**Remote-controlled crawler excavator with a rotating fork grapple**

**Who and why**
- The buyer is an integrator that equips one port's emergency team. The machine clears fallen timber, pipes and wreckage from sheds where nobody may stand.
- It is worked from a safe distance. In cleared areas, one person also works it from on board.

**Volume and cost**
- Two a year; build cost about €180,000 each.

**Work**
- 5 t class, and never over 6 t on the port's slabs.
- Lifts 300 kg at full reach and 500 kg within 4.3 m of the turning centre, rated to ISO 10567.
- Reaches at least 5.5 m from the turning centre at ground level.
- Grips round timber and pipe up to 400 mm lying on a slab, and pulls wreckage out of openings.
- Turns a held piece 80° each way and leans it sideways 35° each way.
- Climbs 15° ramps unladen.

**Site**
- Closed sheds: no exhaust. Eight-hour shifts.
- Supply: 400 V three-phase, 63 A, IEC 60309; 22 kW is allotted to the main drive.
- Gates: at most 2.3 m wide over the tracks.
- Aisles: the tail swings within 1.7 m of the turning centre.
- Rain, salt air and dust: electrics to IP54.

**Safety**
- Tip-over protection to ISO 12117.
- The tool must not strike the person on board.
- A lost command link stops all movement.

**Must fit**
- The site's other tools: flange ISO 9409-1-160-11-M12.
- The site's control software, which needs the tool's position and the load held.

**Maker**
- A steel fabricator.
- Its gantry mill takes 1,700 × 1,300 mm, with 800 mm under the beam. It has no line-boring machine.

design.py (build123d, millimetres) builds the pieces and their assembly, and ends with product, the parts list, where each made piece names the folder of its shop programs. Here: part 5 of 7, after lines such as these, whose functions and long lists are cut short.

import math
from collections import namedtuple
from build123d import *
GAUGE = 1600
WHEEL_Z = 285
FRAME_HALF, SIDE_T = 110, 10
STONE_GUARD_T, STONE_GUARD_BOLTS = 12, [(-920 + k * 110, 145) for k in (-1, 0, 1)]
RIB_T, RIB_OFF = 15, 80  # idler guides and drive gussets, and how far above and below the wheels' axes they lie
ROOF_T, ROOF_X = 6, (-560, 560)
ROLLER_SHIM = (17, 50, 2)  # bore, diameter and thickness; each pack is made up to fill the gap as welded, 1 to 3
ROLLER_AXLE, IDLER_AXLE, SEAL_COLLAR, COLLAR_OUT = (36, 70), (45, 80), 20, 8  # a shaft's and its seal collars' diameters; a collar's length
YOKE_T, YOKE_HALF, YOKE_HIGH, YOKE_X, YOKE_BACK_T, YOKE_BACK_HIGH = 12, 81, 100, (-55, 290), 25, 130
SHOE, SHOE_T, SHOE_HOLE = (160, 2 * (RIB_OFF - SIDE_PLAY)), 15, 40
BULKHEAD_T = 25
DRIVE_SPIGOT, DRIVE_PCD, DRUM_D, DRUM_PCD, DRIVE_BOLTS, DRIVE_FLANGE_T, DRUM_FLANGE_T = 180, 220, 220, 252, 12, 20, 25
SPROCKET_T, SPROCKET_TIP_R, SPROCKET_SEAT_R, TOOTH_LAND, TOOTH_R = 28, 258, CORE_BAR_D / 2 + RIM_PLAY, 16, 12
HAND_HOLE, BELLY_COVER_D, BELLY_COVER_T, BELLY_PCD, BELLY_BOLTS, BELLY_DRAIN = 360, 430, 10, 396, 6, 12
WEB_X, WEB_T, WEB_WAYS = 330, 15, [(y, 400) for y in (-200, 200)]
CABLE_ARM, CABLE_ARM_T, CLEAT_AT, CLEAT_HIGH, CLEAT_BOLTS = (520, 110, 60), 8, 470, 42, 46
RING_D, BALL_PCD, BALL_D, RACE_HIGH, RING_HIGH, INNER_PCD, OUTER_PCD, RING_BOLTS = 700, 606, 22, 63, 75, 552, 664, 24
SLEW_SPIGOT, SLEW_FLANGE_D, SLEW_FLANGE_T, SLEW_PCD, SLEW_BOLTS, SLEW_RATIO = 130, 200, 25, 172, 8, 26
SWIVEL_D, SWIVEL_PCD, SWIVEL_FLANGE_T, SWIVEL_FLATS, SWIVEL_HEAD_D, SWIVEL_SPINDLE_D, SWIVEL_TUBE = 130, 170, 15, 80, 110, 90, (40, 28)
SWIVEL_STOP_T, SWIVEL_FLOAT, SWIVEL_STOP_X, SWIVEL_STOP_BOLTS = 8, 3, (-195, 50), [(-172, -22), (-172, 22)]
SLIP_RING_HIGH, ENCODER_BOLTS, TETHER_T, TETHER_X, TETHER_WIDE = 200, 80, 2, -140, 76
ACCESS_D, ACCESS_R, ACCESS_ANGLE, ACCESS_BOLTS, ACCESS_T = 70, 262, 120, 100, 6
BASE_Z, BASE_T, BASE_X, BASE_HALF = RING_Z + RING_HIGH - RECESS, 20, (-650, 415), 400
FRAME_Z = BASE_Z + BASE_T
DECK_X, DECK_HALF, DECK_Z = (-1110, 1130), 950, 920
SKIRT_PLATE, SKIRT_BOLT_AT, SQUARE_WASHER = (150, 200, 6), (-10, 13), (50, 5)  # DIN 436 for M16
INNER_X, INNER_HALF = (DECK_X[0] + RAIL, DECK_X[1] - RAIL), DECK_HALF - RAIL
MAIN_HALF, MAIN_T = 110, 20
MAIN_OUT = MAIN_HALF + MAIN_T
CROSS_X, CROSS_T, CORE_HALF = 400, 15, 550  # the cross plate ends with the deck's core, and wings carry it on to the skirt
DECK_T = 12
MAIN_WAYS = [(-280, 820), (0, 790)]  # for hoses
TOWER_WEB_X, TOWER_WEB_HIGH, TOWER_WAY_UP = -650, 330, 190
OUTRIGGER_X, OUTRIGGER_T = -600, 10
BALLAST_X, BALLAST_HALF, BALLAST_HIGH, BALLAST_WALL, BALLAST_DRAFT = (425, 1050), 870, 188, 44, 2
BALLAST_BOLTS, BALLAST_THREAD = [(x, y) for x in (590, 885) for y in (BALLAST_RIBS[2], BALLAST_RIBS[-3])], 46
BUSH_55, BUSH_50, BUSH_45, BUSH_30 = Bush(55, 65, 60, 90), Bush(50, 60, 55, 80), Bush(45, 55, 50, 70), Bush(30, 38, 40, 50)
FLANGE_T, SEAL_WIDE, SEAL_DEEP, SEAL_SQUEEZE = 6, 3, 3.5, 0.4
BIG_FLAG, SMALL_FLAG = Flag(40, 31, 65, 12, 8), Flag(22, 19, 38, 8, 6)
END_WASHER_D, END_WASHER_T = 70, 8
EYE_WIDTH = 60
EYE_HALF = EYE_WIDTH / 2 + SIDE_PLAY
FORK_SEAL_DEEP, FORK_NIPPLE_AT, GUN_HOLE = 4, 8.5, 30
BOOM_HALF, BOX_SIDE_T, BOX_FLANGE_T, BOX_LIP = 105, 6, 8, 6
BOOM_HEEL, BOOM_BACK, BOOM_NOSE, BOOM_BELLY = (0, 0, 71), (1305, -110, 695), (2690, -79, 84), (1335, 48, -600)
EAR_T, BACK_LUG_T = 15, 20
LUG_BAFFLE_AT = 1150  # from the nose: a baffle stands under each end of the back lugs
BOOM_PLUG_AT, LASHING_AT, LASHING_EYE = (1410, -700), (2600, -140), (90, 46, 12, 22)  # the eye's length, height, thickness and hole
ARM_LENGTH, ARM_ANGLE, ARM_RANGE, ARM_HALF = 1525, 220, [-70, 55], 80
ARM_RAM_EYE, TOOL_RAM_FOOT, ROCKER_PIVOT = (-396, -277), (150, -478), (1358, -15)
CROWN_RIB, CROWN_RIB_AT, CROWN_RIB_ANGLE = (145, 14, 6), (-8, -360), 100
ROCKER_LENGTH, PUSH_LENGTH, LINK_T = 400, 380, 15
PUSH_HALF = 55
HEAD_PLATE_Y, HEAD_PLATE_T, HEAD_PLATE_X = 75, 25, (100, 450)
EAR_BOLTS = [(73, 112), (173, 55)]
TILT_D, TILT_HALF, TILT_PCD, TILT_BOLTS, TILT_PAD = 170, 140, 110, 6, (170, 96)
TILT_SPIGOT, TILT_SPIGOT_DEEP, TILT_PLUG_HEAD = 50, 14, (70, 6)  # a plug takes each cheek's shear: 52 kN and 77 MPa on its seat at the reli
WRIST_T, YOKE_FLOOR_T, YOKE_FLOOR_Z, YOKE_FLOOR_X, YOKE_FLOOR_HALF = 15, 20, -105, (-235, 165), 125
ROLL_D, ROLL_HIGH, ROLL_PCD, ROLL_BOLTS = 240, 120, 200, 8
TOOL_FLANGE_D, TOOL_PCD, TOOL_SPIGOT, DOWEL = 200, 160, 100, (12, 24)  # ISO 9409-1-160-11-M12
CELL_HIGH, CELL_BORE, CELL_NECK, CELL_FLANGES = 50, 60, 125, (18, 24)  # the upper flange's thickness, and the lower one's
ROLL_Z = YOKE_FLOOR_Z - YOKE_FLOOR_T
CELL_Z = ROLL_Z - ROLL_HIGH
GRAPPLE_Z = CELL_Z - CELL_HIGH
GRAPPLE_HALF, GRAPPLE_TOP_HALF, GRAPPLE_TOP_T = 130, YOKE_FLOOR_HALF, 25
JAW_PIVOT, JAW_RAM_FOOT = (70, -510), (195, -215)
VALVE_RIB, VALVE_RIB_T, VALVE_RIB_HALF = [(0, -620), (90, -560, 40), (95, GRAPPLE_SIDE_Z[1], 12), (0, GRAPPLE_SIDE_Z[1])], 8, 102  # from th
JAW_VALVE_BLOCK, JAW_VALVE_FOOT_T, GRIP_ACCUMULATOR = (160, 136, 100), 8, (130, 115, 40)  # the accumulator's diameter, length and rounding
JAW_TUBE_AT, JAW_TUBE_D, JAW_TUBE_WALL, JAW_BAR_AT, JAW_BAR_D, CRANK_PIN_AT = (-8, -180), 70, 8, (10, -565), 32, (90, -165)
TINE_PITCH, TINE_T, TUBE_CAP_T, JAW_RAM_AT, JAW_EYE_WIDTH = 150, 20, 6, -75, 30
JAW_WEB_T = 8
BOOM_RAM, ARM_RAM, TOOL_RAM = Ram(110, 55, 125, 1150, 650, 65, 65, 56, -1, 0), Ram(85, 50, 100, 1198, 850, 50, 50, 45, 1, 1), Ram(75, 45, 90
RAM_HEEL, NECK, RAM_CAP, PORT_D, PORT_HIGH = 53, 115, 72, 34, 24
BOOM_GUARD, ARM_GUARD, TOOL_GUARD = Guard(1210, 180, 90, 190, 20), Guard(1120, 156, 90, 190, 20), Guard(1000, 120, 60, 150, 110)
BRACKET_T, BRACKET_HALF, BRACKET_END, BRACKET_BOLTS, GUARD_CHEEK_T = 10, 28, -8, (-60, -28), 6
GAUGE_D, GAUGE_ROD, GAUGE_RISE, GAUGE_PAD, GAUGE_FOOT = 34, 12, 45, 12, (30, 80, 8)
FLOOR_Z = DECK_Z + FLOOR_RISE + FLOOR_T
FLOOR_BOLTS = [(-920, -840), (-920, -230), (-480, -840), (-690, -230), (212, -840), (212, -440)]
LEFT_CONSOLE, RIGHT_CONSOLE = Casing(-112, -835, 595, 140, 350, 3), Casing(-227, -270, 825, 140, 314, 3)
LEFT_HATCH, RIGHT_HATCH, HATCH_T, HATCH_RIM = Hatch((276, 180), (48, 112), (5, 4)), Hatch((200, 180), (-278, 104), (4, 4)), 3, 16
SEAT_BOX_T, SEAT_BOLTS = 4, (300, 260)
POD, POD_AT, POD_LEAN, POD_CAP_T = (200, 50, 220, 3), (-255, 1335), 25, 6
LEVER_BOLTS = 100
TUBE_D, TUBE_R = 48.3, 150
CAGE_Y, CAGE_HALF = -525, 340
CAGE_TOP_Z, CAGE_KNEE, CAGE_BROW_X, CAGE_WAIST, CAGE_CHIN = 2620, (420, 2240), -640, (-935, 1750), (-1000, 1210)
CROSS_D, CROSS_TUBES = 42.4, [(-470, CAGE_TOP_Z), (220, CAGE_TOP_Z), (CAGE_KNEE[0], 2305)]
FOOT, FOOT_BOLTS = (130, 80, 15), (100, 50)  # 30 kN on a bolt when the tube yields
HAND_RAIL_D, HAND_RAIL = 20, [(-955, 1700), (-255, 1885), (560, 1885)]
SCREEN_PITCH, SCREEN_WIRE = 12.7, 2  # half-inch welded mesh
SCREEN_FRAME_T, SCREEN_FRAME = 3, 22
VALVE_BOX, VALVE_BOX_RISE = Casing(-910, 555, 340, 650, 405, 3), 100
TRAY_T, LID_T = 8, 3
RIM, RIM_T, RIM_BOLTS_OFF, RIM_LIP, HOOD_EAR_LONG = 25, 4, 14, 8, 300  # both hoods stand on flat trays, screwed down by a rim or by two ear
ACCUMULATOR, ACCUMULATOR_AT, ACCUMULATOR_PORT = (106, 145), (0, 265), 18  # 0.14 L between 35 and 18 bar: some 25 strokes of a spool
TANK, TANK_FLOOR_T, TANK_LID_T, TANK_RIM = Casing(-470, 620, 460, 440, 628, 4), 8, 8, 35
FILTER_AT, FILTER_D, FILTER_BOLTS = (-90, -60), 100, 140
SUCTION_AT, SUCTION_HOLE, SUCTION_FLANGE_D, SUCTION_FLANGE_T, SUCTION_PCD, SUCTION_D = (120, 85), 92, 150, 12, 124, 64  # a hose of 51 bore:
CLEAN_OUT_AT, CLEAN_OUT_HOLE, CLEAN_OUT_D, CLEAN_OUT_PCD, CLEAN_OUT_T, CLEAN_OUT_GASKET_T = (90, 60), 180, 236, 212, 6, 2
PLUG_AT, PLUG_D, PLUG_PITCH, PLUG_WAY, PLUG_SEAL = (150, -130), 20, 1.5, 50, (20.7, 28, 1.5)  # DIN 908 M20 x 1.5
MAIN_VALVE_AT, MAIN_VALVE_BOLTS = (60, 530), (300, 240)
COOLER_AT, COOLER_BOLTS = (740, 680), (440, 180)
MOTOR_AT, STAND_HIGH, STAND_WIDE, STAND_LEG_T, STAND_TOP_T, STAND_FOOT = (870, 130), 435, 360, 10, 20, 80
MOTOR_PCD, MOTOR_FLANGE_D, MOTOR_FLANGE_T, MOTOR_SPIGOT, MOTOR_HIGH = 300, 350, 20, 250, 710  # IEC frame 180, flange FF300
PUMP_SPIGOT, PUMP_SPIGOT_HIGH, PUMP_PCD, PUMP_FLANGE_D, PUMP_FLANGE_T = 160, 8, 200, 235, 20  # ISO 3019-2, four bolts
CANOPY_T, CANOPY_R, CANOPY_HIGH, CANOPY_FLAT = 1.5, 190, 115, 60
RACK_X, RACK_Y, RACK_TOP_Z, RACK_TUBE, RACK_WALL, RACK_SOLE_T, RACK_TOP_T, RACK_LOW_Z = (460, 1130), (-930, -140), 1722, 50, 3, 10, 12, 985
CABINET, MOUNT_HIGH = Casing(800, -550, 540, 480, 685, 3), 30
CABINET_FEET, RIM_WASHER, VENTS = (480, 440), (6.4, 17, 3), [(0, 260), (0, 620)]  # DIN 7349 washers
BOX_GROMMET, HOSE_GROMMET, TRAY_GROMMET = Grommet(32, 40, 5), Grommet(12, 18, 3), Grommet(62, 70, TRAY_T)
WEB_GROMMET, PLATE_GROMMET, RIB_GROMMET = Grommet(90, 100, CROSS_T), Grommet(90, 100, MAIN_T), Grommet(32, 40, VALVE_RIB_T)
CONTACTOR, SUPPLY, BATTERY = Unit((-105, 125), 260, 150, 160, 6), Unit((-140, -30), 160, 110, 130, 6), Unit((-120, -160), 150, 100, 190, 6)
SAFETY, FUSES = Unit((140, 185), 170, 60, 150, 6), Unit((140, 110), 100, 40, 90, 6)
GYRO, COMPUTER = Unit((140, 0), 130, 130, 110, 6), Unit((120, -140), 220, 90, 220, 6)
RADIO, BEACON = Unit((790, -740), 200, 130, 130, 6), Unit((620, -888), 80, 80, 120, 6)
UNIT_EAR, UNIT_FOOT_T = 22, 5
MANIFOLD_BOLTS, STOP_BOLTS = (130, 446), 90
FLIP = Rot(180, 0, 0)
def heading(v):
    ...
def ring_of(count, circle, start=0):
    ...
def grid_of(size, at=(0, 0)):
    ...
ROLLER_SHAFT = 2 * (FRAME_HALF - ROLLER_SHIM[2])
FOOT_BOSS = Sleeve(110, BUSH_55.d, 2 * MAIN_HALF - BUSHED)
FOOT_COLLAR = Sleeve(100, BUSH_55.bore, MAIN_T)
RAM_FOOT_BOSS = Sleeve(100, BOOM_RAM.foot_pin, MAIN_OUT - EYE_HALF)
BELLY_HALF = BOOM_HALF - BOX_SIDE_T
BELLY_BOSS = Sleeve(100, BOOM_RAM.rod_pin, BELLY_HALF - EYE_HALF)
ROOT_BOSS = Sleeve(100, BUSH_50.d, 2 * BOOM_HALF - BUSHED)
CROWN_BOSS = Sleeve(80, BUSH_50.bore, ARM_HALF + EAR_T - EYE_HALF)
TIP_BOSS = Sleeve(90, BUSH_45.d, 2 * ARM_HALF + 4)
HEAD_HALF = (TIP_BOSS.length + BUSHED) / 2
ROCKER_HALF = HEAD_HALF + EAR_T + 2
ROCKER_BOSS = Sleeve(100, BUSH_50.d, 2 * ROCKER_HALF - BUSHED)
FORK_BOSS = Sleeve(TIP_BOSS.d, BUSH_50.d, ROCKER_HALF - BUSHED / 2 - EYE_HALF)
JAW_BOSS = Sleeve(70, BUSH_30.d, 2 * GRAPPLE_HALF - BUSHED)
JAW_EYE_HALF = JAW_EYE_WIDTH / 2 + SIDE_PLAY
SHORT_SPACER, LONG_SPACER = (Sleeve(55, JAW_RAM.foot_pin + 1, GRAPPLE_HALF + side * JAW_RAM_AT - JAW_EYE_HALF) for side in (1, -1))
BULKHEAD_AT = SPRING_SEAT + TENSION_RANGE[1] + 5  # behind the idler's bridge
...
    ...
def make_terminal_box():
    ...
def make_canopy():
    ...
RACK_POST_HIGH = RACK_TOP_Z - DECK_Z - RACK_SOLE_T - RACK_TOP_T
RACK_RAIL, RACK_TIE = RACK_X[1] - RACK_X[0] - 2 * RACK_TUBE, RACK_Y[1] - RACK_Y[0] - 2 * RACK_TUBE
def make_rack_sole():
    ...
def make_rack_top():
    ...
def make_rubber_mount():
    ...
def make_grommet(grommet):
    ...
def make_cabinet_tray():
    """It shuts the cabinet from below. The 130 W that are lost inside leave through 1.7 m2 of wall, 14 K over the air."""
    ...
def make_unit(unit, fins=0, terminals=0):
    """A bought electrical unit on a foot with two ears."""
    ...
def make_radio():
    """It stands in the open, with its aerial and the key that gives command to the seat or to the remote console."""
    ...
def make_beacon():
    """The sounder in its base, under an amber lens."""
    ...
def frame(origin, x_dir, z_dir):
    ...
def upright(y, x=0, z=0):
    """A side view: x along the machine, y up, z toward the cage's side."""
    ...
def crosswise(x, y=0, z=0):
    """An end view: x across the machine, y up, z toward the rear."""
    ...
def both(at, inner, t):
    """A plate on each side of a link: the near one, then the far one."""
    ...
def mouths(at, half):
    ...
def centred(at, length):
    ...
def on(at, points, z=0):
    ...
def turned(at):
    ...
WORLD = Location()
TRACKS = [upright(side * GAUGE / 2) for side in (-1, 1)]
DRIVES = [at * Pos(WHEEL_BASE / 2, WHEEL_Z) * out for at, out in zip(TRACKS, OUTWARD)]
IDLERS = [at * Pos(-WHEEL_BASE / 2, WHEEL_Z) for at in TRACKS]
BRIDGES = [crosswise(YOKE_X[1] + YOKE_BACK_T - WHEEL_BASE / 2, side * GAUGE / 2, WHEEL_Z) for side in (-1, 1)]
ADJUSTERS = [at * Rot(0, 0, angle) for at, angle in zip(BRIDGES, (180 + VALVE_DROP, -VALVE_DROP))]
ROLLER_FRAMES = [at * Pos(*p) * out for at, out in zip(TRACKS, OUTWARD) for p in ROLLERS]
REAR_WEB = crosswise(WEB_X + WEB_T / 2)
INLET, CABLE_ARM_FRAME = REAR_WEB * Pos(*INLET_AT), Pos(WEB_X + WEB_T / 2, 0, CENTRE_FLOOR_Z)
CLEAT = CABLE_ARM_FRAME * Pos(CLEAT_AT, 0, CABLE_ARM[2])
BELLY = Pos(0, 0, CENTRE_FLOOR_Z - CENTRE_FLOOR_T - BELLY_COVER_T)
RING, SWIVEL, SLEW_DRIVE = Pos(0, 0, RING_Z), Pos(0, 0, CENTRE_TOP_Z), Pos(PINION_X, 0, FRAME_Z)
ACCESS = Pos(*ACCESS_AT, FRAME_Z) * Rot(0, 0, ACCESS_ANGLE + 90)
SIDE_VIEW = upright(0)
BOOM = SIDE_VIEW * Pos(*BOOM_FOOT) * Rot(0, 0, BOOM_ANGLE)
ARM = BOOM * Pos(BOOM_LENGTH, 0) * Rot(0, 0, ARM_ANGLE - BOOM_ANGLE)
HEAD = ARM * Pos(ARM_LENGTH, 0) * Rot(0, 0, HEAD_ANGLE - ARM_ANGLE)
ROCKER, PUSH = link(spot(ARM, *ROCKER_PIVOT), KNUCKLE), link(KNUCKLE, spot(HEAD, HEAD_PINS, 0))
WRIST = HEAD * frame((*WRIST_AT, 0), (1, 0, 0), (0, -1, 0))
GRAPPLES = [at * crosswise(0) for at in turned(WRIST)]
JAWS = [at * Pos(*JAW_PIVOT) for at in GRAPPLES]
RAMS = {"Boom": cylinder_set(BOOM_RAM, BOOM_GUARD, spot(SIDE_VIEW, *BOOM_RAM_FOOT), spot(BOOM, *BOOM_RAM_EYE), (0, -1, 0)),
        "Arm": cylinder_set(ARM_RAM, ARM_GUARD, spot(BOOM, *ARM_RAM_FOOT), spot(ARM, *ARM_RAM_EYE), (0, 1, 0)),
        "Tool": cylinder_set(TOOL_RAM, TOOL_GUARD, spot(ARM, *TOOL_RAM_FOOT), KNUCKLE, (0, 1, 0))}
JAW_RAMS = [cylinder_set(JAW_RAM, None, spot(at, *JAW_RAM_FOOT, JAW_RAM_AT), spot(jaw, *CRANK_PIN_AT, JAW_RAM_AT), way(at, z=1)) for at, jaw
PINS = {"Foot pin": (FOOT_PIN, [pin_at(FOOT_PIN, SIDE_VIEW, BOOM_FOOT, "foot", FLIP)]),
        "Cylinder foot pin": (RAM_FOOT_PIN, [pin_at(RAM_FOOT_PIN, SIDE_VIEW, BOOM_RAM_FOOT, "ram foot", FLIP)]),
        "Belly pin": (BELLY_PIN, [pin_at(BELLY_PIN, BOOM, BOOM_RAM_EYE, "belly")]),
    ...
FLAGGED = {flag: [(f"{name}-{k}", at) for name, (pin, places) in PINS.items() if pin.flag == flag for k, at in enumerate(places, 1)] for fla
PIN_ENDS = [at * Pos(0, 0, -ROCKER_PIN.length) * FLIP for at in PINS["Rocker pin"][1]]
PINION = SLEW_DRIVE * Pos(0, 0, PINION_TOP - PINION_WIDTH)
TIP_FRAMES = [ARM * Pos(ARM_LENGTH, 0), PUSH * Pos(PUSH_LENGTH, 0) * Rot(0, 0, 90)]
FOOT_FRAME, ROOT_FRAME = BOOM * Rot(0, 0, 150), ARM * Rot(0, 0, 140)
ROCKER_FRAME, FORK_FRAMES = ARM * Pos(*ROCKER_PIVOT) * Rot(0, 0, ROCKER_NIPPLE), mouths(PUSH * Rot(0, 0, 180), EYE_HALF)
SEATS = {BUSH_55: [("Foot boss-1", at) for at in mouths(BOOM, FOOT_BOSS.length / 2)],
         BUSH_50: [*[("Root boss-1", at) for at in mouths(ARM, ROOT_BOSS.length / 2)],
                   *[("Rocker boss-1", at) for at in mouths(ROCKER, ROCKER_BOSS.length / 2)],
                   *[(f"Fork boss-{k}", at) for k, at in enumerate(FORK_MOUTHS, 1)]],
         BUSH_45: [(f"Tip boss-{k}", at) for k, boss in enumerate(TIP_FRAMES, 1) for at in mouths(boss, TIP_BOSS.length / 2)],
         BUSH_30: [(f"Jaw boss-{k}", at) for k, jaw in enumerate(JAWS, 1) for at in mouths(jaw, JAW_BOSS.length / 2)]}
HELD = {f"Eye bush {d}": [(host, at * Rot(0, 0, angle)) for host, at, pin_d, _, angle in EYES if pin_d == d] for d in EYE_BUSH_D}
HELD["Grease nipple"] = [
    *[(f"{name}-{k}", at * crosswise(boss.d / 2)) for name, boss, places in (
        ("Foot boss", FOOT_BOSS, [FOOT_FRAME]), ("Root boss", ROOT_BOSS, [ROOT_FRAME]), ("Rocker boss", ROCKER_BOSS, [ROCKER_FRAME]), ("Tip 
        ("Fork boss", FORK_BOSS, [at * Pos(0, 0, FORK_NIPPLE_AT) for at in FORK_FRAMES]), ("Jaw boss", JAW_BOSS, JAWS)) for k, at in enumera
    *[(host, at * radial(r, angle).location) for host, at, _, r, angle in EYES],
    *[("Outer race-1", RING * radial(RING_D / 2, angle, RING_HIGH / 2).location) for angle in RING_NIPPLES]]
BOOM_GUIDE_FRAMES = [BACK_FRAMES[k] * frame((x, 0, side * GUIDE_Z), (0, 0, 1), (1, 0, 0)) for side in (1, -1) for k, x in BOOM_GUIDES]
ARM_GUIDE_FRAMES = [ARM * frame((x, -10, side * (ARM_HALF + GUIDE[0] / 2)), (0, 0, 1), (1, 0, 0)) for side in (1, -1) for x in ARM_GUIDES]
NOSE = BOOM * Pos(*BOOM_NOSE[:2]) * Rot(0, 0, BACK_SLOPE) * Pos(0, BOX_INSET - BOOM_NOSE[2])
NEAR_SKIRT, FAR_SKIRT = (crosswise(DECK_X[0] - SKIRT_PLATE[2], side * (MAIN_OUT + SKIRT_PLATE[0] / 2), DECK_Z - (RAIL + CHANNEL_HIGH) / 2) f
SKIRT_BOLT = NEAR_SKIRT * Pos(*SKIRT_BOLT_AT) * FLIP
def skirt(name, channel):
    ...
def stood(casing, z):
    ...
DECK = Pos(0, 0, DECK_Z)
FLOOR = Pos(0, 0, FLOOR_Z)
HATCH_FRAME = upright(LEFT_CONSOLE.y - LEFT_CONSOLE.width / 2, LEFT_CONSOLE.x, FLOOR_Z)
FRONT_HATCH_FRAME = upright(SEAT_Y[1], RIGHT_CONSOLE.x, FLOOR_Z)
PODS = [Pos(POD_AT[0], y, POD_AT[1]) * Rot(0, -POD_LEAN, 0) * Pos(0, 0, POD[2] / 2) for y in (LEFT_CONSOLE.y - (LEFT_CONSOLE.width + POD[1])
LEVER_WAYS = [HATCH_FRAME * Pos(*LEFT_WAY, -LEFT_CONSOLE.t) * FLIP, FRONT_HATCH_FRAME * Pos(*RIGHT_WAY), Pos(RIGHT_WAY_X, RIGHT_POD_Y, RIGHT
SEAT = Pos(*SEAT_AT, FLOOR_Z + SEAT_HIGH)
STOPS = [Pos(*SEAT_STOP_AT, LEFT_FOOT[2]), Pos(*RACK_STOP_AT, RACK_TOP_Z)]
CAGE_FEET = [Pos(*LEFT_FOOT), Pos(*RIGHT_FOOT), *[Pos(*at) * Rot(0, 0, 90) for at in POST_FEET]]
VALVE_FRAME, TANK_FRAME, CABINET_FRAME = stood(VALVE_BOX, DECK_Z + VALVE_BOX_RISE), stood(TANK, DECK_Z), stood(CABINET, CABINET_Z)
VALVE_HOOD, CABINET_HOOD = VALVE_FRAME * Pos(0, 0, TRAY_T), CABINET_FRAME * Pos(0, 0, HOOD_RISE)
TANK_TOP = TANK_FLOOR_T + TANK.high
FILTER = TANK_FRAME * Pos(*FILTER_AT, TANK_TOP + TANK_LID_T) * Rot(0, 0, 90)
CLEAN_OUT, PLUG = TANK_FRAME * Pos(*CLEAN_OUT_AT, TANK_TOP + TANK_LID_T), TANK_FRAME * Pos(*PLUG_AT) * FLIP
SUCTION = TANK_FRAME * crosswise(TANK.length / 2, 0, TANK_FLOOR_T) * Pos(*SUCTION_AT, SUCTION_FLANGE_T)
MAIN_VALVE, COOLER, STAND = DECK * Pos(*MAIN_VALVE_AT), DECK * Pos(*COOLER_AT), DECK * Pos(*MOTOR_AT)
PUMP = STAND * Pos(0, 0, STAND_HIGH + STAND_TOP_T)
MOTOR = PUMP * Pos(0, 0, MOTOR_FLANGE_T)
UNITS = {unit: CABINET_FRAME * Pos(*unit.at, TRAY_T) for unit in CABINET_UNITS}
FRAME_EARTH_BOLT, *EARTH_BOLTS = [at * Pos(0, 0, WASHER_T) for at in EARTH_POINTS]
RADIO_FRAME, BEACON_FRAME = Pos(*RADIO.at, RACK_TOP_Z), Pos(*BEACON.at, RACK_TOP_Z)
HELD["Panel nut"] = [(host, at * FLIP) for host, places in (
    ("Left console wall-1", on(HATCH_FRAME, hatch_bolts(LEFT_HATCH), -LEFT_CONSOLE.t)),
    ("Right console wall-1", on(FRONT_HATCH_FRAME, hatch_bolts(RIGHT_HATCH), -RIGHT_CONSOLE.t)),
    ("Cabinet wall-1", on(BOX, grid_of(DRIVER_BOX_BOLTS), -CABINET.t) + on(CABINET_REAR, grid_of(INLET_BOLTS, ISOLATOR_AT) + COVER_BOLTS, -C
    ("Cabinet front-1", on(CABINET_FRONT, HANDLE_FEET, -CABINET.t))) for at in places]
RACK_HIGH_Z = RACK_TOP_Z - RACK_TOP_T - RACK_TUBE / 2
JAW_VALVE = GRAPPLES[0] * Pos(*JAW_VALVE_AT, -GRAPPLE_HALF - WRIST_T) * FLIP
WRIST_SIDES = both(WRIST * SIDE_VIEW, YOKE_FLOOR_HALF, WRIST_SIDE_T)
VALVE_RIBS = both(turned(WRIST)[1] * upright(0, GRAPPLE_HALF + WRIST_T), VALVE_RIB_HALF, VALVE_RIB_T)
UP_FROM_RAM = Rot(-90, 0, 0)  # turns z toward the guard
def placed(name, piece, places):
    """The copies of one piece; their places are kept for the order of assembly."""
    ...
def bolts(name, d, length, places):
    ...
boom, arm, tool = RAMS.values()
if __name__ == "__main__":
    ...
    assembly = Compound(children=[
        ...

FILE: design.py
        *placed("Belly cover", make_belly_cover(), [BELLY]),  # Belly cover
        *bolts("Belly bolt", 10, 20, on(BELLY * FLIP, ring_of(BELLY_BOLTS, BELLY_PCD))),  # Belly bolt
        *placed("Cable arm", make_cable_arm(), [CABLE_ARM_FRAME]),  # Cable arm
        *placed("Cable cleat", make_cable_cleat(), [CLEAT]),  # Cable cleat
        *bolts("Cleat bolt", 8, 55, on(CLEAT, ring_of(2, CLEAT_BOLTS, 90), CLEAT_HIGH)),  # Cleat bolt
        *bolts("Frame earth bolt", 8, 12, [FRAME_EARTH_BOLT]),  # Frame earth bolt
        *placed("Inner side plate", make_side_plate(False), [both(TRACKS[k], FRAME_HALF, SIDE_T)[1 - k] for k in (0, 1)]),  # Inner side plate
        *placed("Outer side plate", make_side_plate(True), [both(TRACKS[k], FRAME_HALF, SIDE_T)[k] for k in (0, 1)]),  # Outer side plate
        *placed("Track roof", make_track_roof(), [Pos(ROOF_X[0], side * GAUGE / 2) for side in (-1, 1)]),  # Track roof
        *placed("Bulkhead", make_bulkhead(), [at * Pos(0, 0, BULKHEAD_AT) for at in BRIDGES]),  # Bulkhead
        *placed("Idler guide", make_idler_guide(), [p for at in IDLERS for p in both(at * upright(0), RIB_OFF, RIB_T)]),  # Idler guide
        *placed("Drive gusset", make_drive_gusset(), [p for at in DRIVES for p in both(at * upright(0), RIB_OFF, RIB_T)]),  # Drive gusset
        *placed("Stone guard", make_stone_guard(), [p for at in TRACKS for p in both(at, FRAME_HALF - STONE_GUARD_T, STONE_GUARD_T)]),  # Stone guard
        *bolts("Stone guard bolt", 12, 20, [p for at in TRACKS for xy in STONE_GUARD_BOLTS for p in mouths(at * Pos(*xy), FRAME_HALF + SIDE_T)]),  # Stone guard bolt
        *placed("Motor plate", make_motor_plate(), [at * Pos(0, 0, -FRAME_HALF) for at in DRIVES]),  # Motor plate
        *placed("Roller", make_roller(), ROLLER_FRAMES),  # Roller
        *placed("Roller shaft", make_axle(ROLLER_AXLE, ROLLER_SHAFT), ROLLER_FRAMES),  # Roller shaft
        *placed("Roller shim", make_ring(*ROLLER_SHIM), [p for at in ROLLER_FRAMES for p in mouths(at, ROLLER_SHAFT / 2)]),  # Roller shim
        *bolts("Roller bolt", 16, 30, [p for at in ROLLER_FRAMES for p in mouths(at, FRAME_HALF + SIDE_T)]),  # Roller bolt
        *placed("Idler disc", make_idler_disc(), IDLERS),  # Idler disc
        *placed("Idler axle", make_axle(IDLER_AXLE, 2 * YOKE_HALF), IDLERS),  # Idler axle
        *placed("Idler fork", make_idler_fork(), [p for at in IDLERS for p in both(at, YOKE_HALF, YOKE_T)]),  # Idler fork
        *placed("Idler shoe", make_idler_shoe(), [p for at in IDLERS for p in both(at, YOKE_HALF + YOKE_T, SHOE_T)]),  # Idler shoe
        *placed("Idler bridge", make_idler_bridge(), [at * Pos(0, 0, -YOKE_BACK_T) for at in BRIDGES]),  # Idler bridge
        *bolts("Idler bolt", 16, 30, [p for at in IDLERS for p in mouths(at, YOKE_HALF + YOKE_T)]),  # Idler bolt
        *placed("Track adjuster", make_track_adjuster(), ADJUSTERS),  # Track adjuster
        *placed("Adjuster piston", make_adjuster_piston(), ADJUSTERS),  # Adjuster piston
        *placed("Recoil spring", make_recoil_spring(), BRIDGES),  # Recoil spring
        *placed("Adjuster nut", hex_nut(24), [at * Pos(0, 0, -YOKE_BACK_T) * FLIP for at in BRIDGES]),  # Adjuster nut
        *placed("Piston nut", hex_nut(24), [at * Pos(0, 0, BULKHEAD_AT + BULKHEAD_T) for at in BRIDGES]),  # Piston nut
        *placed("Travel motor", make_travel_motor(), DRIVES),  # Travel motor
        *placed("Travel rotor", make_travel_rotor(), DRIVES),  # Travel rotor
        *placed("Travel drum", make_travel_drum(), DRIVES),  # Travel drum
        *bolts("Travel bolt", 12, 40, [p for at in DRIVES for p in on(at * FLIP, ring_of(DRIVE_BOLTS, DRIVE_PCD), FRAME_HALF)]),  # Travel bolt
        *placed("Sprocket", make_sprocket(), [centred(at * Rot(0, 0, 180 * k), SPROCKET_T) for k, at in enumerate(DRIVES, 1)]),  # Sprocket
        *bolts("Sprocket bolt", 12, 50, [p for at in DRIVES for p in on(at, ring_of(DRIVE_BOLTS, DRUM_PCD), SPROCKET_T / 2)]),  # Sprocket bolt
        *placed("Track", make_track(), [at * Pos(0, WHEEL_Z) for at in TRACKS]),  # Track
        *placed("Swivel body", make_swivel_body(), [SWIVEL]),  # Swivel body
        *placed("Swivel spindle", make_swivel_spindle(), [SWIVEL]),  # Swivel spindle
        *bolts("Swivel bolt", 12, 30, on(SWIVEL, ring_of(4, SWIVEL_PCD, 45), SWIVEL_FLANGE_T)),  # Swivel bolt
        *placed("Inner race", make_inner_race(), [RING]),  # Inner race
        *placed("Outer race", make_outer_race(), [RING]),  # Outer race
        *bolts("Inner race bolt", 14, 80, on(RING, ring_of(RING_BOLTS, INNER_PCD), RACE_HIGH)),  # Inner race bolt
        *bolts("Outer race bolt", 14, 45, on(WORLD, ring_of(RING_BOLTS, OUTER_PCD), FRAME_Z)),  # Outer race bolt
        *placed("Slew housing", make_slew_housing(), [SLEW_DRIVE]),  # Slew housing
        *placed("Slew shaft", make_slew_shaft(), [SLEW_DRIVE]),  # Slew shaft
        *placed("Slew rotor", make_slew_rotor(), [SLEW_DRIVE]),  # Slew rotor
        *placed("Slew pinion", make_slew_pinion(), [PINION]),  # Slew pinion
        *placed("End washer", make_end_washer(), [PINION * FLIP]),  # End washer
        *bolts("Pinion bolt", 12, 25, [PINION * FLIP * Pos(0, 0, END_WASHER_T)]),  # Pinion bolt
        *bolts("Slew drive bolt", 12, 40, on(SLEW_DRIVE, ring_of(SLEW_BOLTS, SLEW_PCD, 22.5), SLEW_FLANGE_T)),  # Slew drive bolt
        *placed("Swivel stop", make_swivel_stop(), [Pos(0, 0, FRAME_Z)]),  # Swivel stop
        *placed("Encoder tether", make_encoder_tether(), [Pos(0, 0, FRAME_Z + SWIVEL_STOP_T)]),  # Encoder tether
        *bolts("Swivel stop bolt", 12, 25, on(WORLD, SWIVEL_STOP_BOLTS, FRAME_Z + SWIVEL_STOP_T + TETHER_T)),  # Swivel stop bolt
        *placed("Slew encoder", make_slew_encoder(), [SWIVEL * Pos(0, 0, SWIVEL_TOP)]),  # Slew encoder
        *bolts("Encoder bolt", 6, 12, on(SWIVEL, ring_of(2, ENCODER_BOLTS), SWIVEL_TOP + SLIP_RING_HIGH + TETHER_T)),  # Encoder bolt
        *placed("Base plate", make_base_plate(), [Pos(0, 0, BASE_Z)]),  # Base plate
        *placed("Access cover", make_access_cover(), [ACCESS]),  # Access cover
        *bolts("Access bolt", 8, 16, on(ACCESS, ring_of(2, ACCESS_BOLTS), ACCESS_T)),  # Access bolt

        *placed("Main plate", make_main_plate(), both(SIDE_VIEW, MAIN_HALF, MAIN_T)),  # Main plate
        *placed("Foot collar", make_sleeve(FOOT_COLLAR), both(BOOM, MAIN_HALF, MAIN_T)),  # Foot collar
        *placed("Cylinder foot boss", make_sleeve(RAM_FOOT_BOSS), both(boom.foot, EYE_HALF, RAM_FOOT_BOSS.length)),  # Cylinder foot boss
        *placed("Tower web", make_tower_web(), [crosswise(TOWER_WEB_X, 0, FRAME_Z)]),  # Tower web
        *placed("Web grommet", make_grommet(WEB_GROMMET), [crosswise(TOWER_WEB_X + CROSS_T, 0, FRAME_Z + TOWER_WAY_UP), *on(REAR_WEB, WEB_WAYS)]),  # Web grommet
        *placed("Plate grommet", make_grommet(PLATE_GROMMET), on(SIDE_VIEW, MAIN_WAYS, -MAIN_HALF)),  # Plate grommet
        *placed("Cross plate", make_cross_plate(2 * CORE_HALF), [crosswise(CROSS_X, 0, FRAME_Z)]),  # Cross plate
        *placed("Cross wing", make_cross_plate(INNER_HALF - CORE_HALF), [crosswise(CROSS_X, side * (INNER_HALF + CORE_HALF) / 2, FRAME_Z) for side in (-1, 1)]),  # Cross wing
        *placed("Outrigger", make_outrigger(), [crosswise(OUTRIGGER_X, side * (INNER_HALF + MAIN_OUT) / 2, (FRAME_Z + DECK_Z - DECK_T) / 2) for side in (-1, 1)]),  # Outrigger
        *placed("Left deck", make_left_deck(), [DECK * Pos(0, 0, -DECK_T)]),  # Left deck
        *placed("Right deck", make_right_deck(), [DECK * Pos(0, 0, -DECK_T)]),  # Right deck
        *placed("Rear deck", make_rear_deck(), [DECK * Pos(0, 0, -DECK_T)]),  # Rear deck
        *placed("Front rail", *skirt("Front", False)),  # Front rail
        *placed("Side rail", *skirt("Side", False)),  # Side rail
        *placed("Rear rail", *skirt("Rear", False)),  # Rear rail
        *placed("Front channel", *skirt("Front", True)),  # Front channel
        *placed("Side channel", *skirt("Side", True)),  # Side channel
        *placed("Rear channel", *skirt("Rear", True)),  # Rear channel
        *placed("Skirt plate", make_skirt_plate(), [FAR_SKIRT]),  # Skirt plate
        *placed("Near skirt plate", make_skirt_plate(True), [NEAR_SKIRT]),  # Near skirt plate
        *placed("Skirt washer", make_square_washer(), [SKIRT_BOLT]),  # Skirt washer
        *bolts("Skirt bolt", 16, 30, [SKIRT_BOLT * Pos(0, 0, SQUARE_WASHER[1])]),  # Skirt bolt
        *placed("Skirt nut", hex_nut(16), [SKIRT_BOLT * Pos(0, 0, -SKIRT_PLATE[2]) * FLIP]),  # Skirt nut
        *placed("Counterweight", make_counterweight(), [DECK * Pos(sum(BALLAST_X) / 2, 0, -DECK_T)]),  # Counterweight
        *bolts("Counterweight bolt", 20, 50, on(DECK, BALLAST_BOLTS)),  # Counterweight bolt
        *placed("Boom side", make_boom_side(), both(BOOM, BOOM_HALF - BOX_SIDE_T, BOX_SIDE_T)),  # Boom side
        *placed("Boom back", make_boom_back(), [BOOM]),  # Boom back
        *placed("Boom belly", make_boom_belly(), [BOOM]),  # Boom belly
        *placed("Boom baffle", make_baffle(BAFFLE_Y[1] - BAFFLE_Y[0]), [BOOM * crosswise(BOOM_BACK[0] - BOX_FLANGE_T / 2, sum(BAFFLE_Y) / 2)]),  # Boom baffle
        *placed("Lug baffle", make_baffle(LUG_BAFFLE_DEEP), [NOSE * crosswise(-LUG_BAFFLE_AT - BOX_FLANGE_T, LUG_BAFFLE_DEEP / 2)]),  # Lug baffle
        *placed("Boom nose", make_boom_nose(), [NOSE]),  # Boom nose
        *placed("Foot boss", make_sleeve(FOOT_BOSS, True), [centred(FOOT_FRAME, FOOT_BOSS.length)]),  # Foot boss
        *placed("Boom ear", make_boom_ear(), both(BOOM, BOOM_HALF, EAR_T)),  # Boom ear
        *placed("Lashing eye", make_lashing_eye(), [at * upright(LASHING_EYE[2] / 2) for at in mouths(BOOM * Pos(*LASHING_AT), BOOM_HALF + EAR_T)]),  # Lashing eye
        *bolts("Boom plug", 10, 16, mouths(BOOM * Pos(*BOOM_PLUG_AT), BOOM_HALF)),  # Boom plug
        *placed("Belly lug", make_belly_lug(), both(BOOM, BELLY_HALF - EAR_T, EAR_T)),  # Belly lug
        *placed("Belly boss", make_sleeve(BELLY_BOSS), both(boom.eye, EYE_HALF, BELLY_BOSS.length)),  # Belly boss
        *placed("Back lug", make_back_lug(), both(BOOM, EYE_HALF, BACK_LUG_T)),  # Back lug
        *placed("Hose guide", make_hose_guide(), BOOM_GUIDE_FRAMES + ARM_GUIDE_FRAMES),  # Hose guide
        *placed("Guide liner", make_guide_liner(), BOOM_GUIDE_FRAMES + ARM_GUIDE_FRAMES),  # Guide liner
        *placed("Arm side", make_arm_side(), both(ARM, ARM_HALF - BOX_SIDE_T, BOX_SIDE_T)),  # Arm side
        *placed("Arm back", make_arm_back(), [ARM]),  # Arm back
        *placed("Arm belly", make_arm_belly(), [ARM]),  # Arm belly
        *placed("Root boss", make_sleeve(ROOT_BOSS, True), [centred(ROOT_FRAME, ROOT_BOSS.length)]),  # Root boss
        *placed("Rocker boss", make_sleeve(ROCKER_BOSS, True), [centred(ROCKER_FRAME, ROCKER_BOSS.length)]),  # Rocker boss
        *placed("Tip boss", make_sleeve(TIP_BOSS, True), [centred(at, TIP_BOSS.length) for at in TIP_FRAMES]),  # Tip boss
        *placed("Crown plate", make_crown_plate(), both(ARM, ARM_HALF, EAR_T)),  # Crown plate
        *placed("Crown rib", make_crown_rib(), both(ARM * Pos(*CROWN_RIB_AT) * Rot(0, 0, CROWN_RIB_ANGLE), ARM_HALF + EAR_T, CROWN_RIB[2])),  # Crown rib
        *placed("Crown boss", make_sleeve(CROWN_BOSS), [p for at in on(ARM, [ARM_RAM_EYE, TOOL_RAM_FOOT]) for p in both(at, EYE_HALF, CROWN_BOSS.length)]),  # Crown boss
        *placed("Rocker", make_rocker(), both(ROCKER, ROCKER_HALF, LINK_T)),  # Rocker
        *placed("Push plate", make_push_plate(), both(PUSH, PUSH_HALF, LINK_T)),  # Push plate
        *placed("Push web", make_push_web(), [PUSH * upright(BOX_FLANGE_T / 2, PUSH_LENGTH / 2)]),  # Push web
        *placed("Fork boss", make_sleeve(FORK_BOSS, True, FORK_NIPPLE_AT), FORK_FRAMES),  # Fork boss
        *placed("Boom barrel", make_ram_barrel(BOOM_RAM, BOOM_GUARD), [boom.foot]),  # Boom barrel
        *placed("Boom rod", make_ram_rod(BOOM_RAM), [boom.eye]),  # Boom rod
        *placed("Boom rod eye", make_ram_eye(BOOM_RAM), [boom.eye]),  # Boom rod eye
        *placed("Boom gauge", make_gauge_body(BOOM_RAM), [boom.foot]),  # Boom gauge
        *placed("Boom gauge rod", make_gauge_rod(BOOM_RAM), [boom.eye * crosswise(-NECK, BOOM_RAM.tube / 2 + GAUGE_RISE)]),  # Boom gauge rod
        *placed("Boom guard", make_guard(BOOM_GUARD), [boom.eye]),  # Boom guard
        *placed("Boom guard bracket", make_guard_bracket(BOOM_RAM, BOOM_GUARD), [boom.eye]),  # Boom guard bracket
        *placed("Boom guard cheek", make_guard_cheek(BOOM_RAM, BOOM_GUARD), both(boom.eye, BRACKET_HALF, GUARD_CHEEK_T)),  # Boom guard cheek
        *placed("Arm barrel", make_ram_barrel(ARM_RAM, ARM_GUARD), [arm.foot]),  # Arm barrel
        *placed("Arm rod", make_ram_rod(ARM_RAM), [arm.eye]),  # Arm rod
        *placed("Arm rod eye", make_ram_eye(ARM_RAM), [arm.eye]),  # Arm rod eye
        *placed("Arm gauge", make_gauge_body(ARM_RAM), [arm.foot]),  # Arm gauge
        *placed("Arm gauge rod", make_gauge_rod(ARM_RAM), [arm.eye * crosswise(-NECK, ARM_RAM.tube / 2 + GAUGE_RISE)]),  # Arm gauge rod
        *placed("Arm guard", make_guard(ARM_GUARD), [arm.eye]),  # Arm guard
        *placed("Arm guard bracket", make_guard_bracket(ARM_RAM, ARM_GUARD), [arm.eye]),  # Arm guard bracket
        *placed("Arm guard cheek", make_guard_cheek(ARM_RAM, ARM_GUARD), both(arm.eye, BRACKET_HALF, GUARD_CHEEK_T)),  # Arm guard cheek
        *placed("Tool barrel", make_ram_barrel(TOOL_RAM, TOOL_GUARD), [tool.foot]),  # Tool barrel
        *placed("Tool rod", make_ram_rod(TOOL_RAM), [tool.eye]),  # Tool rod
        *placed("Tool rod eye", make_ram_eye(TOOL_RAM), [tool.eye]),  # Tool rod eye
        *placed("Tool gauge", make_gauge_body(TOOL_RAM), [tool.foot]),  # Tool gauge
        *placed("Tool gauge rod", make_gauge_rod(TOOL_RAM), [tool.eye * crosswise(-NECK, TOOL_RAM.tube / 2 + GAUGE_RISE)]),  # Tool gauge rod
        *placed("Tool guard", make_guard(TOOL_GUARD), [tool.eye]),  # Tool guard
        *placed("Tool guard bracket", make_guard_bracket(TOOL_RAM, TOOL_GUARD), [tool.eye]),  # Tool guard bracket
        *placed("Tool guard cheek", make_guard_cheek(TOOL_RAM, TOOL_GUARD), both(tool.eye, BRACKET_HALF, GUARD_CHEEK_T)),  # Tool guard cheek
        *bolts("Gauge bolt", 8, 20, [p for c in RAMS.values() for p in on(c.foot * UP_FROM_RAM, gauge_bolts(c.ram), c.ram.tube / 2 + GAUGE_PAD + GAUGE_FOOT[2])]),  # Gauge bolt
        *bolts("Guard bolt", 12, 25, [c.eye * UP_FROM_RAM * Pos(x, 0, c.ram.eye_r + BRACKET_T) for c in RAMS.values() for x in BRACKET_BOLTS]),  # Guard bolt
        *placed("Head ear", make_head_ear(), both(HEAD, HEAD_HALF, EAR_T)),  # Head ear
        *bolts("Ear bolt", 12, 12, [p for at in on(HEAD, EAR_BOLTS) for p in mouths(at, HEAD_HALF + EAR_T)]),  # Ear bolt
        *placed("Head plate", make_head_plate(), [WRIST * Pos(0, 0, PAD_Z)]),  # Head plate
        *bolts("Head bolt", 16, 50, on(WRIST, grid_of(TILT_PAD), PAD_Z + HEAD_PLATE_T)),  # Head bolt
        *placed("Tilt housing", make_tilt_housing(), [WRIST]),  # Tilt housing
        *placed("Tilt shaft", make_tilt_shaft(), [WRIST]),  # Tilt shaft
        *placed("Yoke cheek", make_yoke_cheek(True), [GRAPPLES[0] * Pos(0, 0, TILT_SEAT)]),  # Yoke cheek
        *placed("Yoke rear cheek", make_yoke_cheek(False), [GRAPPLES[1] * Pos(0, 0, TILT_SEAT)]),  # Yoke rear cheek
        *placed("Yoke side", make_yoke_side(), WRIST_SIDES),  # Yoke side
        *placed("Tilt shim", make_tilt_shim(), [at * Pos(0, 0, TILT_HALF) for at in GRAPPLES]),  # Tilt shim
        *placed("Tilt plug", make_tilt_plug(), [at * Pos(0, 0, TILT_SEAT + WRIST_T) for at in GRAPPLES]),  # Tilt plug
        *bolts("Tilt plug bolt", 12, 60, [at * Pos(0, 0, TILT_SEAT + WRIST_T + TILT_PLUG_HEAD[1]) for at in GRAPPLES]),  # Tilt plug bolt
        *bolts("Tilt bolt", 12, 35, [p for at in GRAPPLES for p in on(at, ring_of(TILT_BOLTS, TILT_PCD), TILT_SEAT + WRIST_T)]),  # Tilt bolt
        *placed("Yoke floor", make_yoke_floor(), [WRIST * Pos(0, 0, ROLL_Z)]),  # Yoke floor
        *placed("Wrist valve", make_wrist_valve(), [WRIST * Pos(0, 0, YOKE_FLOOR_Z)]),  # Wrist valve
        *bolts("Wrist valve bolt", 8, 30, on(WRIST * FLIP, WRIST_VALVE_BOLTS, -ROLL_Z)),  # Wrist valve bolt
        *placed("Roll housing", make_roll_housing(), [WRIST * Pos(0, 0, ROLL_Z)]),  # Roll housing
        *placed("Roll shaft", make_roll_shaft(), [WRIST * Pos(0, 0, ROLL_Z)]),  # Roll shaft
        *bolts("Roll bolt", 12, 35, on(WRIST, ring_of(ROLL_BOLTS, ROLL_PCD, 22.5), YOKE_FLOOR_Z)),  # Roll bolt
        *placed("Dowel", make_dowel(), [WRIST * Pos(*at, z - DOWEL[1] / 2) for at, z in ((DOWEL_AT, CELL_Z), (GRAPPLE_DOWEL_AT, GRAPPLE_Z))]),  # Dowel
        *placed("Load cell", make_load_cell(), [WRIST * Pos(0, 0, CELL_Z)]),  # Load cell
        *placed("Load cell screw", cap_screw(12, 35), [at * FLIP for at in on(WRIST, TOOL_HOLES, CELL_Z - CELL_FLANGES[0])]),  # Load cell screw
        *placed("Grapple top", make_grapple_top(), [WRIST * Pos(0, 0, GRAPPLE_Z - GRAPPLE_TOP_T)]),  # Grapple top
        *placed("Grapple spigot", make_sleeve(GRAPPLE_SPIGOT), [WRIST * Pos(0, 0, GRAPPLE_Z + 6 - GRAPPLE_SPIGOT.length)]),  # Grapple spigot
        *bolts("Grapple bolt", 12, 45, [at * FLIP for at in on(WRIST, GRAPPLE_HOLES, GRAPPLE_Z - GRAPPLE_TOP_T)]),  # Grapple bolt
        *placed("Grapple cheek", make_grapple_cheek(), both(GRAPPLES[0], GRAPPLE_HALF, WRIST_T)),  # Grapple cheek
        *placed("Grapple side", make_grapple_side(), WRIST_SIDES),  # Grapple side
        *placed("Valve rib", make_valve_rib(), VALVE_RIBS),  # Valve rib
        *placed("Rib grommet", make_grommet(RIB_GROMMET), [at * Pos(*RIB_WAY, VALVE_RIB_T) for at in VALVE_RIBS]),  # Rib grommet
        *placed("Jaw valve", make_jaw_valve(), [JAW_VALVE]),  # Jaw valve
        *bolts("Jaw valve bolt", 8, 20, on(JAW_VALVE, grid_of(JAW_VALVE_BOLTS), JAW_VALVE_FOOT_T)),  # Jaw valve bolt
        *placed("Jaw boss", make_sleeve(JAW_BOSS, True), [centred(at, JAW_BOSS.length) for at in JAWS]),  # Jaw boss
        *placed("Crank", make_crank(), [at * Pos(0, 0, z) for at in JAWS for z in CRANK_Z]),  # Crank
        *placed("Jaw web", make_jaw_web(), [at * Rot(0, 0, heading(Vector(*JAW_TUBE_AT))) * upright(JAW_WEB_T / 2) for at in JAWS]),  # Jaw web
        *placed("Jaw tube", make_round_stock(JAW_TUBE_D, JAW_WIDTH, JAW_TUBE_WALL), [centred(at * Pos(*JAW_TUBE_AT), JAW_WIDTH) for at in JAWS]),  # Jaw tube
        *placed("Tube cap", make_tube_cap(), [p for at in JAWS for p in mouths(at * Pos(*JAW_TUBE_AT), JAW_WIDTH / 2 - TUBE_CAP_T)]),  # Tube cap
        *placed("Jaw bar", make_round_stock(JAW_BAR_D, JAW_WIDTH), [centred(at * Pos(*JAW_BAR_AT), JAW_WIDTH) for at in JAWS]),  # Jaw bar
        *placed("Tine", make_tine(), [at * Pos(0, 0, k * TINE_PITCH - TINE_T / 2) for at in JAWS for k in (0, -1, 1)]),  # Tine
        *placed("Jaw barrel", make_jaw_barrel(), [c.foot for c in JAW_RAMS]),  # Jaw barrel
        *placed("Jaw rod", make_jaw_rod(), [c.eye for c in JAW_RAMS]),  # Jaw rod
        *placed("Short spacer", make_sleeve(SHORT_SPACER), [at * Pos(*JAW_RAM_FOOT, -GRAPPLE_HALF) for at in GRAPPLES]),  # Short spacer
        *placed("Long spacer", make_sleeve(LONG_SPACER), [at * Pos(*JAW_RAM_FOOT, JAW_RAM_AT + JAW_EYE_HALF) for at in GRAPPLES]),  # Long spacer
        *placed("Foot pin", make_pin(FOOT_PIN), PINS["Foot pin"][1]),  # Foot pin
        *placed("Cylinder foot pin", make_pin(RAM_FOOT_PIN), PINS["Cylinder foot pin"][1]),  # Cylinder foot pin
        *placed("Belly pin", make_pin(BELLY_PIN), PINS["Belly pin"][1]),  # Belly pin
        *placed("Boom pin", make_pin(BOOM_PIN), PINS["Boom pin"][1]),  # Boom pin
        *placed("Crown pin", make_pin(CROWN_PIN), PINS["Crown pin"][1]),  # Crown pin
        *placed("Back pin", make_pin(BACK_PIN), PINS["Back pin"][1]),  # Back pin
        *placed("Rocker pin", make_pin(ROCKER_PIN), PINS["Rocker pin"][1]),  # Rocker pin
        *placed("Head pin", make_pin(HEAD_PIN), PINS["Head pin"][1]),  # Head pin
        *placed("Jaw pin", make_pin(JAW_PIN), PINS["Jaw pin"][1]),  # Jaw pin
        *placed("Jaw cylinder pin", make_pin(JAW_RAM_PIN), PINS["Jaw cylinder pin"][1]),  # Jaw cylinder pin
        *placed("Crank pin", make_pin(CRANK_PIN), PINS["Crank pin"][1]),  # Crank pin
        *placed("Pin flag", make_flag(BIG_FLAG), [at for _, at in FLAGGED[BIG_FLAG]]),  # Pin flag
        *placed("Small flag", make_flag(SMALL_FLAG), [at for _, at in FLAGGED[SMALL_FLAG]]),  # Small flag
        *bolts("Pin flag bolt", 12, 20, [at * Pos(BIG_FLAG.reach, 0, BIG_FLAG.t) for _, at in FLAGGED[BIG_FLAG]]),  # Pin flag bolt
        *bolts("Small flag bolt", 8, 20, [at * Pos(SMALL_FLAG.reach, 0, SMALL_FLAG.t) for _, at in FLAGGED[SMALL_FLAG]]),  # Small flag bolt
        *placed("End flag", make_flag(BIG_FLAG, True), PIN_ENDS),  # End flag
        *bolts("End bolt", 12, 20, [p for at in PIN_ENDS for p in on(at, [(0, 0), (BIG_FLAG.reach, 0)], BIG_FLAG.t)]),  # End bolt
        *placed("Bush 55", make_bush(BUSH_55), [at for _, at in SEATS[BUSH_55]]),  # Bush 55
        *placed("Bush 50", make_bush(BUSH_50), [at for _, at in SEATS[BUSH_50]]),  # Bush 50
        *placed("Bush 45", make_bush(BUSH_45), [at for _, at in SEATS[BUSH_45]]),  # Bush 45
        *placed("Bush 30", make_bush(BUSH_30), [at for _, at in SEATS[BUSH_30]]),  # Bush 30
        *placed("Dust seal 55", make_dust_seal(BUSH_55), [at * Pos(0, 0, FLANGE_T - SEAL_DEEP) for _, at in SEATS[BUSH_55]]),  # Dust seal 55
        *placed("Dust seal 50", make_dust_seal(BUSH_50), [at * Pos(0, 0, FLANGE_T - SEAL_DEEP) for _, at in SEATS[BUSH_50]]),  # Dust seal 50
        *placed("Dust seal 45", make_dust_seal(BUSH_45), [at * Pos(0, 0, FLANGE_T - SEAL_DEEP) for _, at in SEATS[BUSH_45]]),  # Dust seal 45
        *placed("Dust seal 30", make_dust_seal(BUSH_30), [at * Pos(0, 0, FLANGE_T - SEAL_DEEP) for _, at in SEATS[BUSH_30]]),  # Dust seal 30
        *placed("Fork seal", make_dust_seal(BUSH_50, (BUSH_50.d - BUSH_50.bore) / 2, FORK_SEAL_DEEP), [at * Pos(0, 0, FORK_SEAL_DEEP) * FLIP for at in FORK_FRAMES]),  # Fork seal
        *placed("Eye bush 65", make_eye_bush(65, EYE_WIDTH), [at for _, at in HELD["Eye bush 65"]]),  # Eye bush 65
        *placed("Eye bush 50", make_eye_bush(50, EYE_WIDTH), [at for _, at in HELD["Eye bush 50"]]),  # Eye bush 50
        *placed("Eye bush 40", make_eye_bush(40, JAW_EYE_WIDTH), [at for _, at in HELD["Eye bush 40"]]),  # Eye bush 40
        *placed("Eye bush 30", make_eye_bush(30, JAW_EYE_WIDTH), [at for _, at in HELD["Eye bush 30"]]),  # Eye bush 30
        *placed("Grease nipple", make_grease_nipple(), [at for _, at in HELD["Grease nipple"]]),  # Grease nipple
        *placed("Floor spacer", make_sleeve(FLOOR_SPACER), on(DECK, FLOOR_BOLTS)),  # Floor spacer
        *placed("Floor", make_floor(), [FLOOR]),  # Floor
        *bolts("Floor bolt", 12, 80, on(FLOOR, FLOOR_BOLTS)),  # Floor bolt
        *placed("Left console wall", make_left_console_wall(), turned(stood(LEFT_CONSOLE, FLOOR_Z))),  # Left console wall
        *placed("Left console top", make_left_console_top(), [stood(LEFT_CONSOLE, FLOOR_Z + LEFT_CONSOLE.high)]),  # Left console top
        *placed("Right console wall", make_right_console_wall(), [stood(RIGHT_CONSOLE, FLOOR_Z)]),  # Right console wall
        *placed("Right console back", make_wall(RIGHT_CONSOLE), [stood(RIGHT_CONSOLE, FLOOR_Z) * Rot(0, 0, 180)]),  # Right console back
        *placed("Right console top", make_right_console_top(), [stood(RIGHT_CONSOLE, FLOOR_Z + RIGHT_CONSOLE.high)]),  # Right console top
        *placed("Hose grommet", make_grommet(HOSE_GROMMET), LEVER_WAYS),  # Hose grommet
        *placed("Hatch", make_hatch(LEFT_HATCH), [HATCH_FRAME]),  # Hatch
        *placed("Front hatch", make_hatch(RIGHT_HATCH), [FRONT_HATCH_FRAME]),  # Front hatch
        *bolts("Hatch bolt", 6, 12, on(HATCH_FRAME, hatch_bolts(LEFT_HATCH), HATCH_T) + on(FRONT_HATCH_FRAME, hatch_bolts(RIGHT_HATCH), HATCH_T)),  # Hatch bolt
        *placed("Seat box", make_seat_box(), [FLOOR]),  # Seat box
        *placed("Seat", make_seat(), [SEAT]),  # Seat
        *bolts("Seat bolt", 8, 16, on(SEAT * FLIP, grid_of(SEAT_BOLTS), SEAT_BOX_T)),  # Seat bolt
        *placed("Lever pod", make_lever_pod(), [PODS[0] * Pos(0, 0, -POD[2])]),  # Lever pod
        *placed("Right lever pod", make_right_lever_pod(), [PODS[1] * Pos(0, 0, -POD[2] / 2 - RIGHT_POD_DOWN)]),  # Right lever pod
        *placed("Pod cap", make_pod_cap(), PODS),  # Pod cap
        *placed("Lever", make_lever(), [at * Pos(0, 0, POD_CAP_T) for at in PODS]),  # Lever

        *bolts("Lever bolt", 6, 12, [p for at in PODS for p in on(at, ring_of(2, LEVER_BOLTS), POD_CAP_T + UNIT_FOOT_T)]),  # Lever bolt
        *placed("Stop button", make_stop_button(), STOPS),  # Stop button
        *placed("Stop button head", make_stop_head(), STOPS),  # Stop button head
        *bolts("Stop button bolt", 6, 12, [p for at in STOPS for p in on(at, ring_of(2, STOP_BOLTS), UNIT_FOOT_T)]),  # Stop button bolt
        *placed("Left hoop", make_hoop(-1), [WORLD]),  # Left hoop
        *placed("Right hoop", make_hoop(1), [WORLD]),  # Right hoop
        *placed("Cross tube", make_notched_tube(2 * CAGE_HALF, True), [frame((x, CAGE_Y - CAGE_HALF, z), (0, 1, 0), (z == CAGE_TOP_Z, 0, z != CAGE_TOP_Z)) for x, z in CROSS_TUBES]),  # Cross tube
        *placed("Cage post", make_notched_tube(POST_HIGH, False), [frame((x, y, z + FOOT[2]), (0, 0, 1), (0, 1, 0)) for x, y, z in POST_FEET]),  # Cage post
        *placed("Cage foot", make_cage_foot(), CAGE_FEET),  # Cage foot
        *bolts("Cage bolt", 10, 25, [p for at in CAGE_FEET for p in on(at, grid_of(FOOT_BOLTS), FOOT[2])]),  # Cage bolt
        *placed("Hand rail", make_hand_rail(), [Pos(0, CAGE_Y + CAGE_HALF - (TUBE_D + HAND_RAIL_D) / 2)]),  # Hand rail
        *placed("Screen frame", make_screen_frame(), [upright(SCREEN_Y + SCREEN_FRAME_T)]),  # Screen frame
        *placed("Screen", make_screen(), [upright(SCREEN_Y + SCREEN_FRAME_T + SCREEN_WIRE)]),  # Screen
        *placed("Box spacer", make_sleeve(BOX_SPACER), on(VALVE_FRAME, tray_feet(VALVE_BOX), -VALVE_BOX_RISE)),  # Box spacer
        *placed("Valve tray", make_valve_tray(), [VALVE_FRAME]),  # Valve tray
        *bolts("Valve tray bolt", 12, 120, on(VALVE_FRAME, tray_feet(VALVE_BOX), TRAY_T)),  # Valve tray bolt
        *placed("Tray grommet", make_grommet(TRAY_GROMMET), on(VALVE_FRAME, HOSE_WAYS, TRAY_T)),  # Tray grommet
        *placed("Pilot manifold", make_pilot_manifold(), [VALVE_FRAME * Pos(0, 0, TRAY_T)]),  # Pilot manifold
        *bolts("Manifold bolt", 8, 20, on(VALVE_FRAME, grid_of(MANIFOLD_BOLTS), TRAY_T + 10)),  # Manifold bolt
        *placed("Accumulator", make_accumulator(), on(VALVE_HOOD, [ACCUMULATOR_AT], 110)),  # Accumulator
        *placed("Valve box wall", make_valve_box_wall(), turned(VALVE_HOOD)),  # Valve box wall
        *placed("Valve box lid", make_lid(VALVE_BOX, LID_T), [VALVE_HOOD * Pos(0, 0, VALVE_BOX.high)]),  # Valve box lid
        *placed("Hood ear", make_hood_ear(), turned(VALVE_HOOD)[::-1]),  # Hood ear
        *bolts("Hood screw", 6, 12, on(VALVE_HOOD, HOOD_SCREWS, RIM_T)),  # Hood screw
        *placed("Tank floor", make_tank_floor(), [TANK_FRAME]),  # Tank floor
        *placed("Tank wall", make_tank_wall(), [TANK_FRAME * Pos(0, 0, TANK_FLOOR_T) * Rot(0, 0, 180)]),  # Tank wall
        *placed("Tank rear wall", make_tank_rear_wall(), [TANK_FRAME * Pos(0, 0, TANK_FLOOR_T)]),  # Tank rear wall
        *placed("Suction flange", make_suction_flange(), [SUCTION * Pos(0, 0, -SUCTION_FLANGE_T)]),  # Suction flange
        *placed("Tank lid", make_tank_lid(), [TANK_FRAME * Pos(0, 0, TANK_TOP)]),  # Tank lid
        *bolts("Tank bolt", 10, 20, on(DECK, TANK_BOLTS, TANK_FLOOR_T)),  # Tank bolt
        *placed("Plug seal", make_plug_seal(), [PLUG]),  # Plug seal
        *placed("Drain plug", make_drain_plug(), [PLUG * Pos(0, 0, PLUG_SEAL[2])]),  # Drain plug
        *placed("Clean-out gasket", make_clean_out_gasket(), [CLEAN_OUT]),  # Clean-out gasket
        *placed("Clean-out cover", make_clean_out_cover(), [CLEAN_OUT * Pos(0, 0, CLEAN_OUT_GASKET_T)]),  # Clean-out cover
        *bolts("Clean-out bolt", 8, 20, on(CLEAN_OUT, CLEAN_OUT_BOLTS, CLEAN_OUT_GASKET_T + CLEAN_OUT_T)),  # Clean-out bolt
        *placed("Return filter", make_return_filter(), [FILTER]),  # Return filter
        *placed("Suction filter", make_suction_filter(), [SUCTION]),  # Suction filter
        *bolts("Filter bolt", 8, 20, on(FILTER, ring_of(2, FILTER_BOLTS), 10) + on(SUCTION, SUCTION_BOLTS, 10)),  # Filter bolt
        *placed("Main valve", make_main_valve(), [MAIN_VALVE]),  # Main valve
        *bolts("Main valve bolt", 10, 25, on(MAIN_VALVE, grid_of(MAIN_VALVE_BOLTS), 12)),  # Main valve bolt
        *placed("Oil cooler", make_cooler(), [COOLER]),  # Oil cooler
        *bolts("Cooler bolt", 10, 20, on(COOLER, grid_of(COOLER_BOLTS), 8)),  # Cooler bolt
        *placed("Stand leg", make_stand_leg(), turned(STAND)),  # Stand leg
        *placed("Stand top", make_stand_top(), [STAND * Pos(0, 0, STAND_HIGH)]),  # Stand top
        *bolts("Stand bolt", 12, 25, on(DECK, STAND_BOLTS, STAND_LEG_T)),  # Stand bolt
        *placed("Bell housing", make_bell_housing(), [PUMP]),  # Bell housing
        *placed("Pump", make_pump(), [PUMP]),  # Pump
        *bolts("Pump bolt", 16, 40, on(PUMP * FLIP, PUMP_BOLTS, PUMP_FLANGE_T - PUMP_FACE)),  # Pump bolt
        *placed("Pump rotor", make_pump_rotor(), [PUMP]),  # Pump rotor
        *placed("Coupling spider", make_coupling_spider(), [PUMP]),  # Coupling spider
        *placed("Coupling hub", make_coupling_hub(), [PUMP]),  # Coupling hub
        *placed("Motor rotor", make_motor_rotor(), [MOTOR]),  # Motor rotor
        *placed("Pump motor", make_motor(), [MOTOR]),  # Pump motor
        *placed("Terminal box", make_terminal_box(), [MOTOR]),  # Terminal box
        *bolts("Motor bolt", 16, 60, on(MOTOR, ring_of(4, MOTOR_PCD, 45), MOTOR_FLANGE_T)),  # Motor bolt
        *placed("Canopy", make_canopy(), [MOTOR * Pos(0, 0, MOTOR_HIGH) * FLIP]),  # Canopy
        *bolts("Canopy bolt", 12, 20, [MOTOR * Pos(0, 0, MOTOR_HIGH + CANOPY_T)]),  # Canopy bolt
        *placed("Rack sole", make_rack_sole(), [DECK]),  # Rack sole
        *placed("Rack post", make_box_tube(RACK_TUBE, RACK_TUBE, RACK_POST_HIGH, RACK_WALL), on(DECK, RACK_POSTS, RACK_SOLE_T)),  # Rack post
        *placed("Rack rail", make_box_tube(RACK_TUBE, RACK_TUBE, RACK_RAIL, RACK_WALL), [crosswise(x + RACK_TUBE / 2, y, z) for z in (RACK_LOW_Z, RACK_HIGH_Z) for x, y in RACK_POSTS[:2]]),  # Rack rail
        *placed("Rack tie", make_box_tube(RACK_TUBE, RACK_TUBE, RACK_TIE, RACK_WALL), [upright(y - RACK_TUBE / 2, x, RACK_HIGH_Z) for x, y in RACK_POSTS[1::2]]),  # Rack tie
        *placed("Rack top", make_rack_top(), [Pos(0, 0, RACK_TOP_Z - RACK_TOP_T)]),  # Rack top
        *bolts("Rack bolt", 10, 20, on(DECK, RACK_BOLTS, RACK_SOLE_T)),  # Rack bolt
        *placed("Radio", make_radio(), [RADIO_FRAME]),  # Radio
        *bolts("Radio bolt", 6, 16, on(RADIO_FRAME, unit_bolts(RADIO), UNIT_FOOT_T)),  # Radio bolt
        *placed("Beacon", make_beacon(), [BEACON_FRAME]),  # Beacon
        *bolts("Beacon bolt", 6, 16, on(BEACON_FRAME, unit_bolts(BEACON), UNIT_FOOT_T)),  # Beacon bolt
        *placed("Rubber mount", make_rubber_mount(), on(CABINET_FRAME, grid_of(CABINET_FEET), -MOUNT_HIGH)),  # Rubber mount
        *placed("Cabinet tray", make_cabinet_tray(), [CABINET_FRAME]),  # Cabinet tray
        *bolts("Cabinet bolt", 8, 16, on(CABINET_FRAME, grid_of(CABINET_FEET), TRAY_T)),  # Cabinet bolt
        *placed("Contactor", make_unit(CONTACTOR, terminals=3), [UNITS[CONTACTOR]]),  # Contactor
        *placed("Power supply", make_unit(SUPPLY, fins=8), [UNITS[SUPPLY]]),  # Power supply
        *placed("Computer", make_unit(COMPUTER, fins=11), [UNITS[COMPUTER]]),  # Computer
        *placed("Gyro", make_unit(GYRO), [UNITS[GYRO]]),  # Gyro
        *placed("Backup battery", make_unit(BATTERY, terminals=1), [UNITS[BATTERY]]),  # Backup battery
        *placed("Safety controller", make_unit(SAFETY), [UNITS[SAFETY]]),  # Safety controller
        *placed("Fuse block", make_unit(FUSES, fins=4), [UNITS[FUSES]]),  # Fuse block
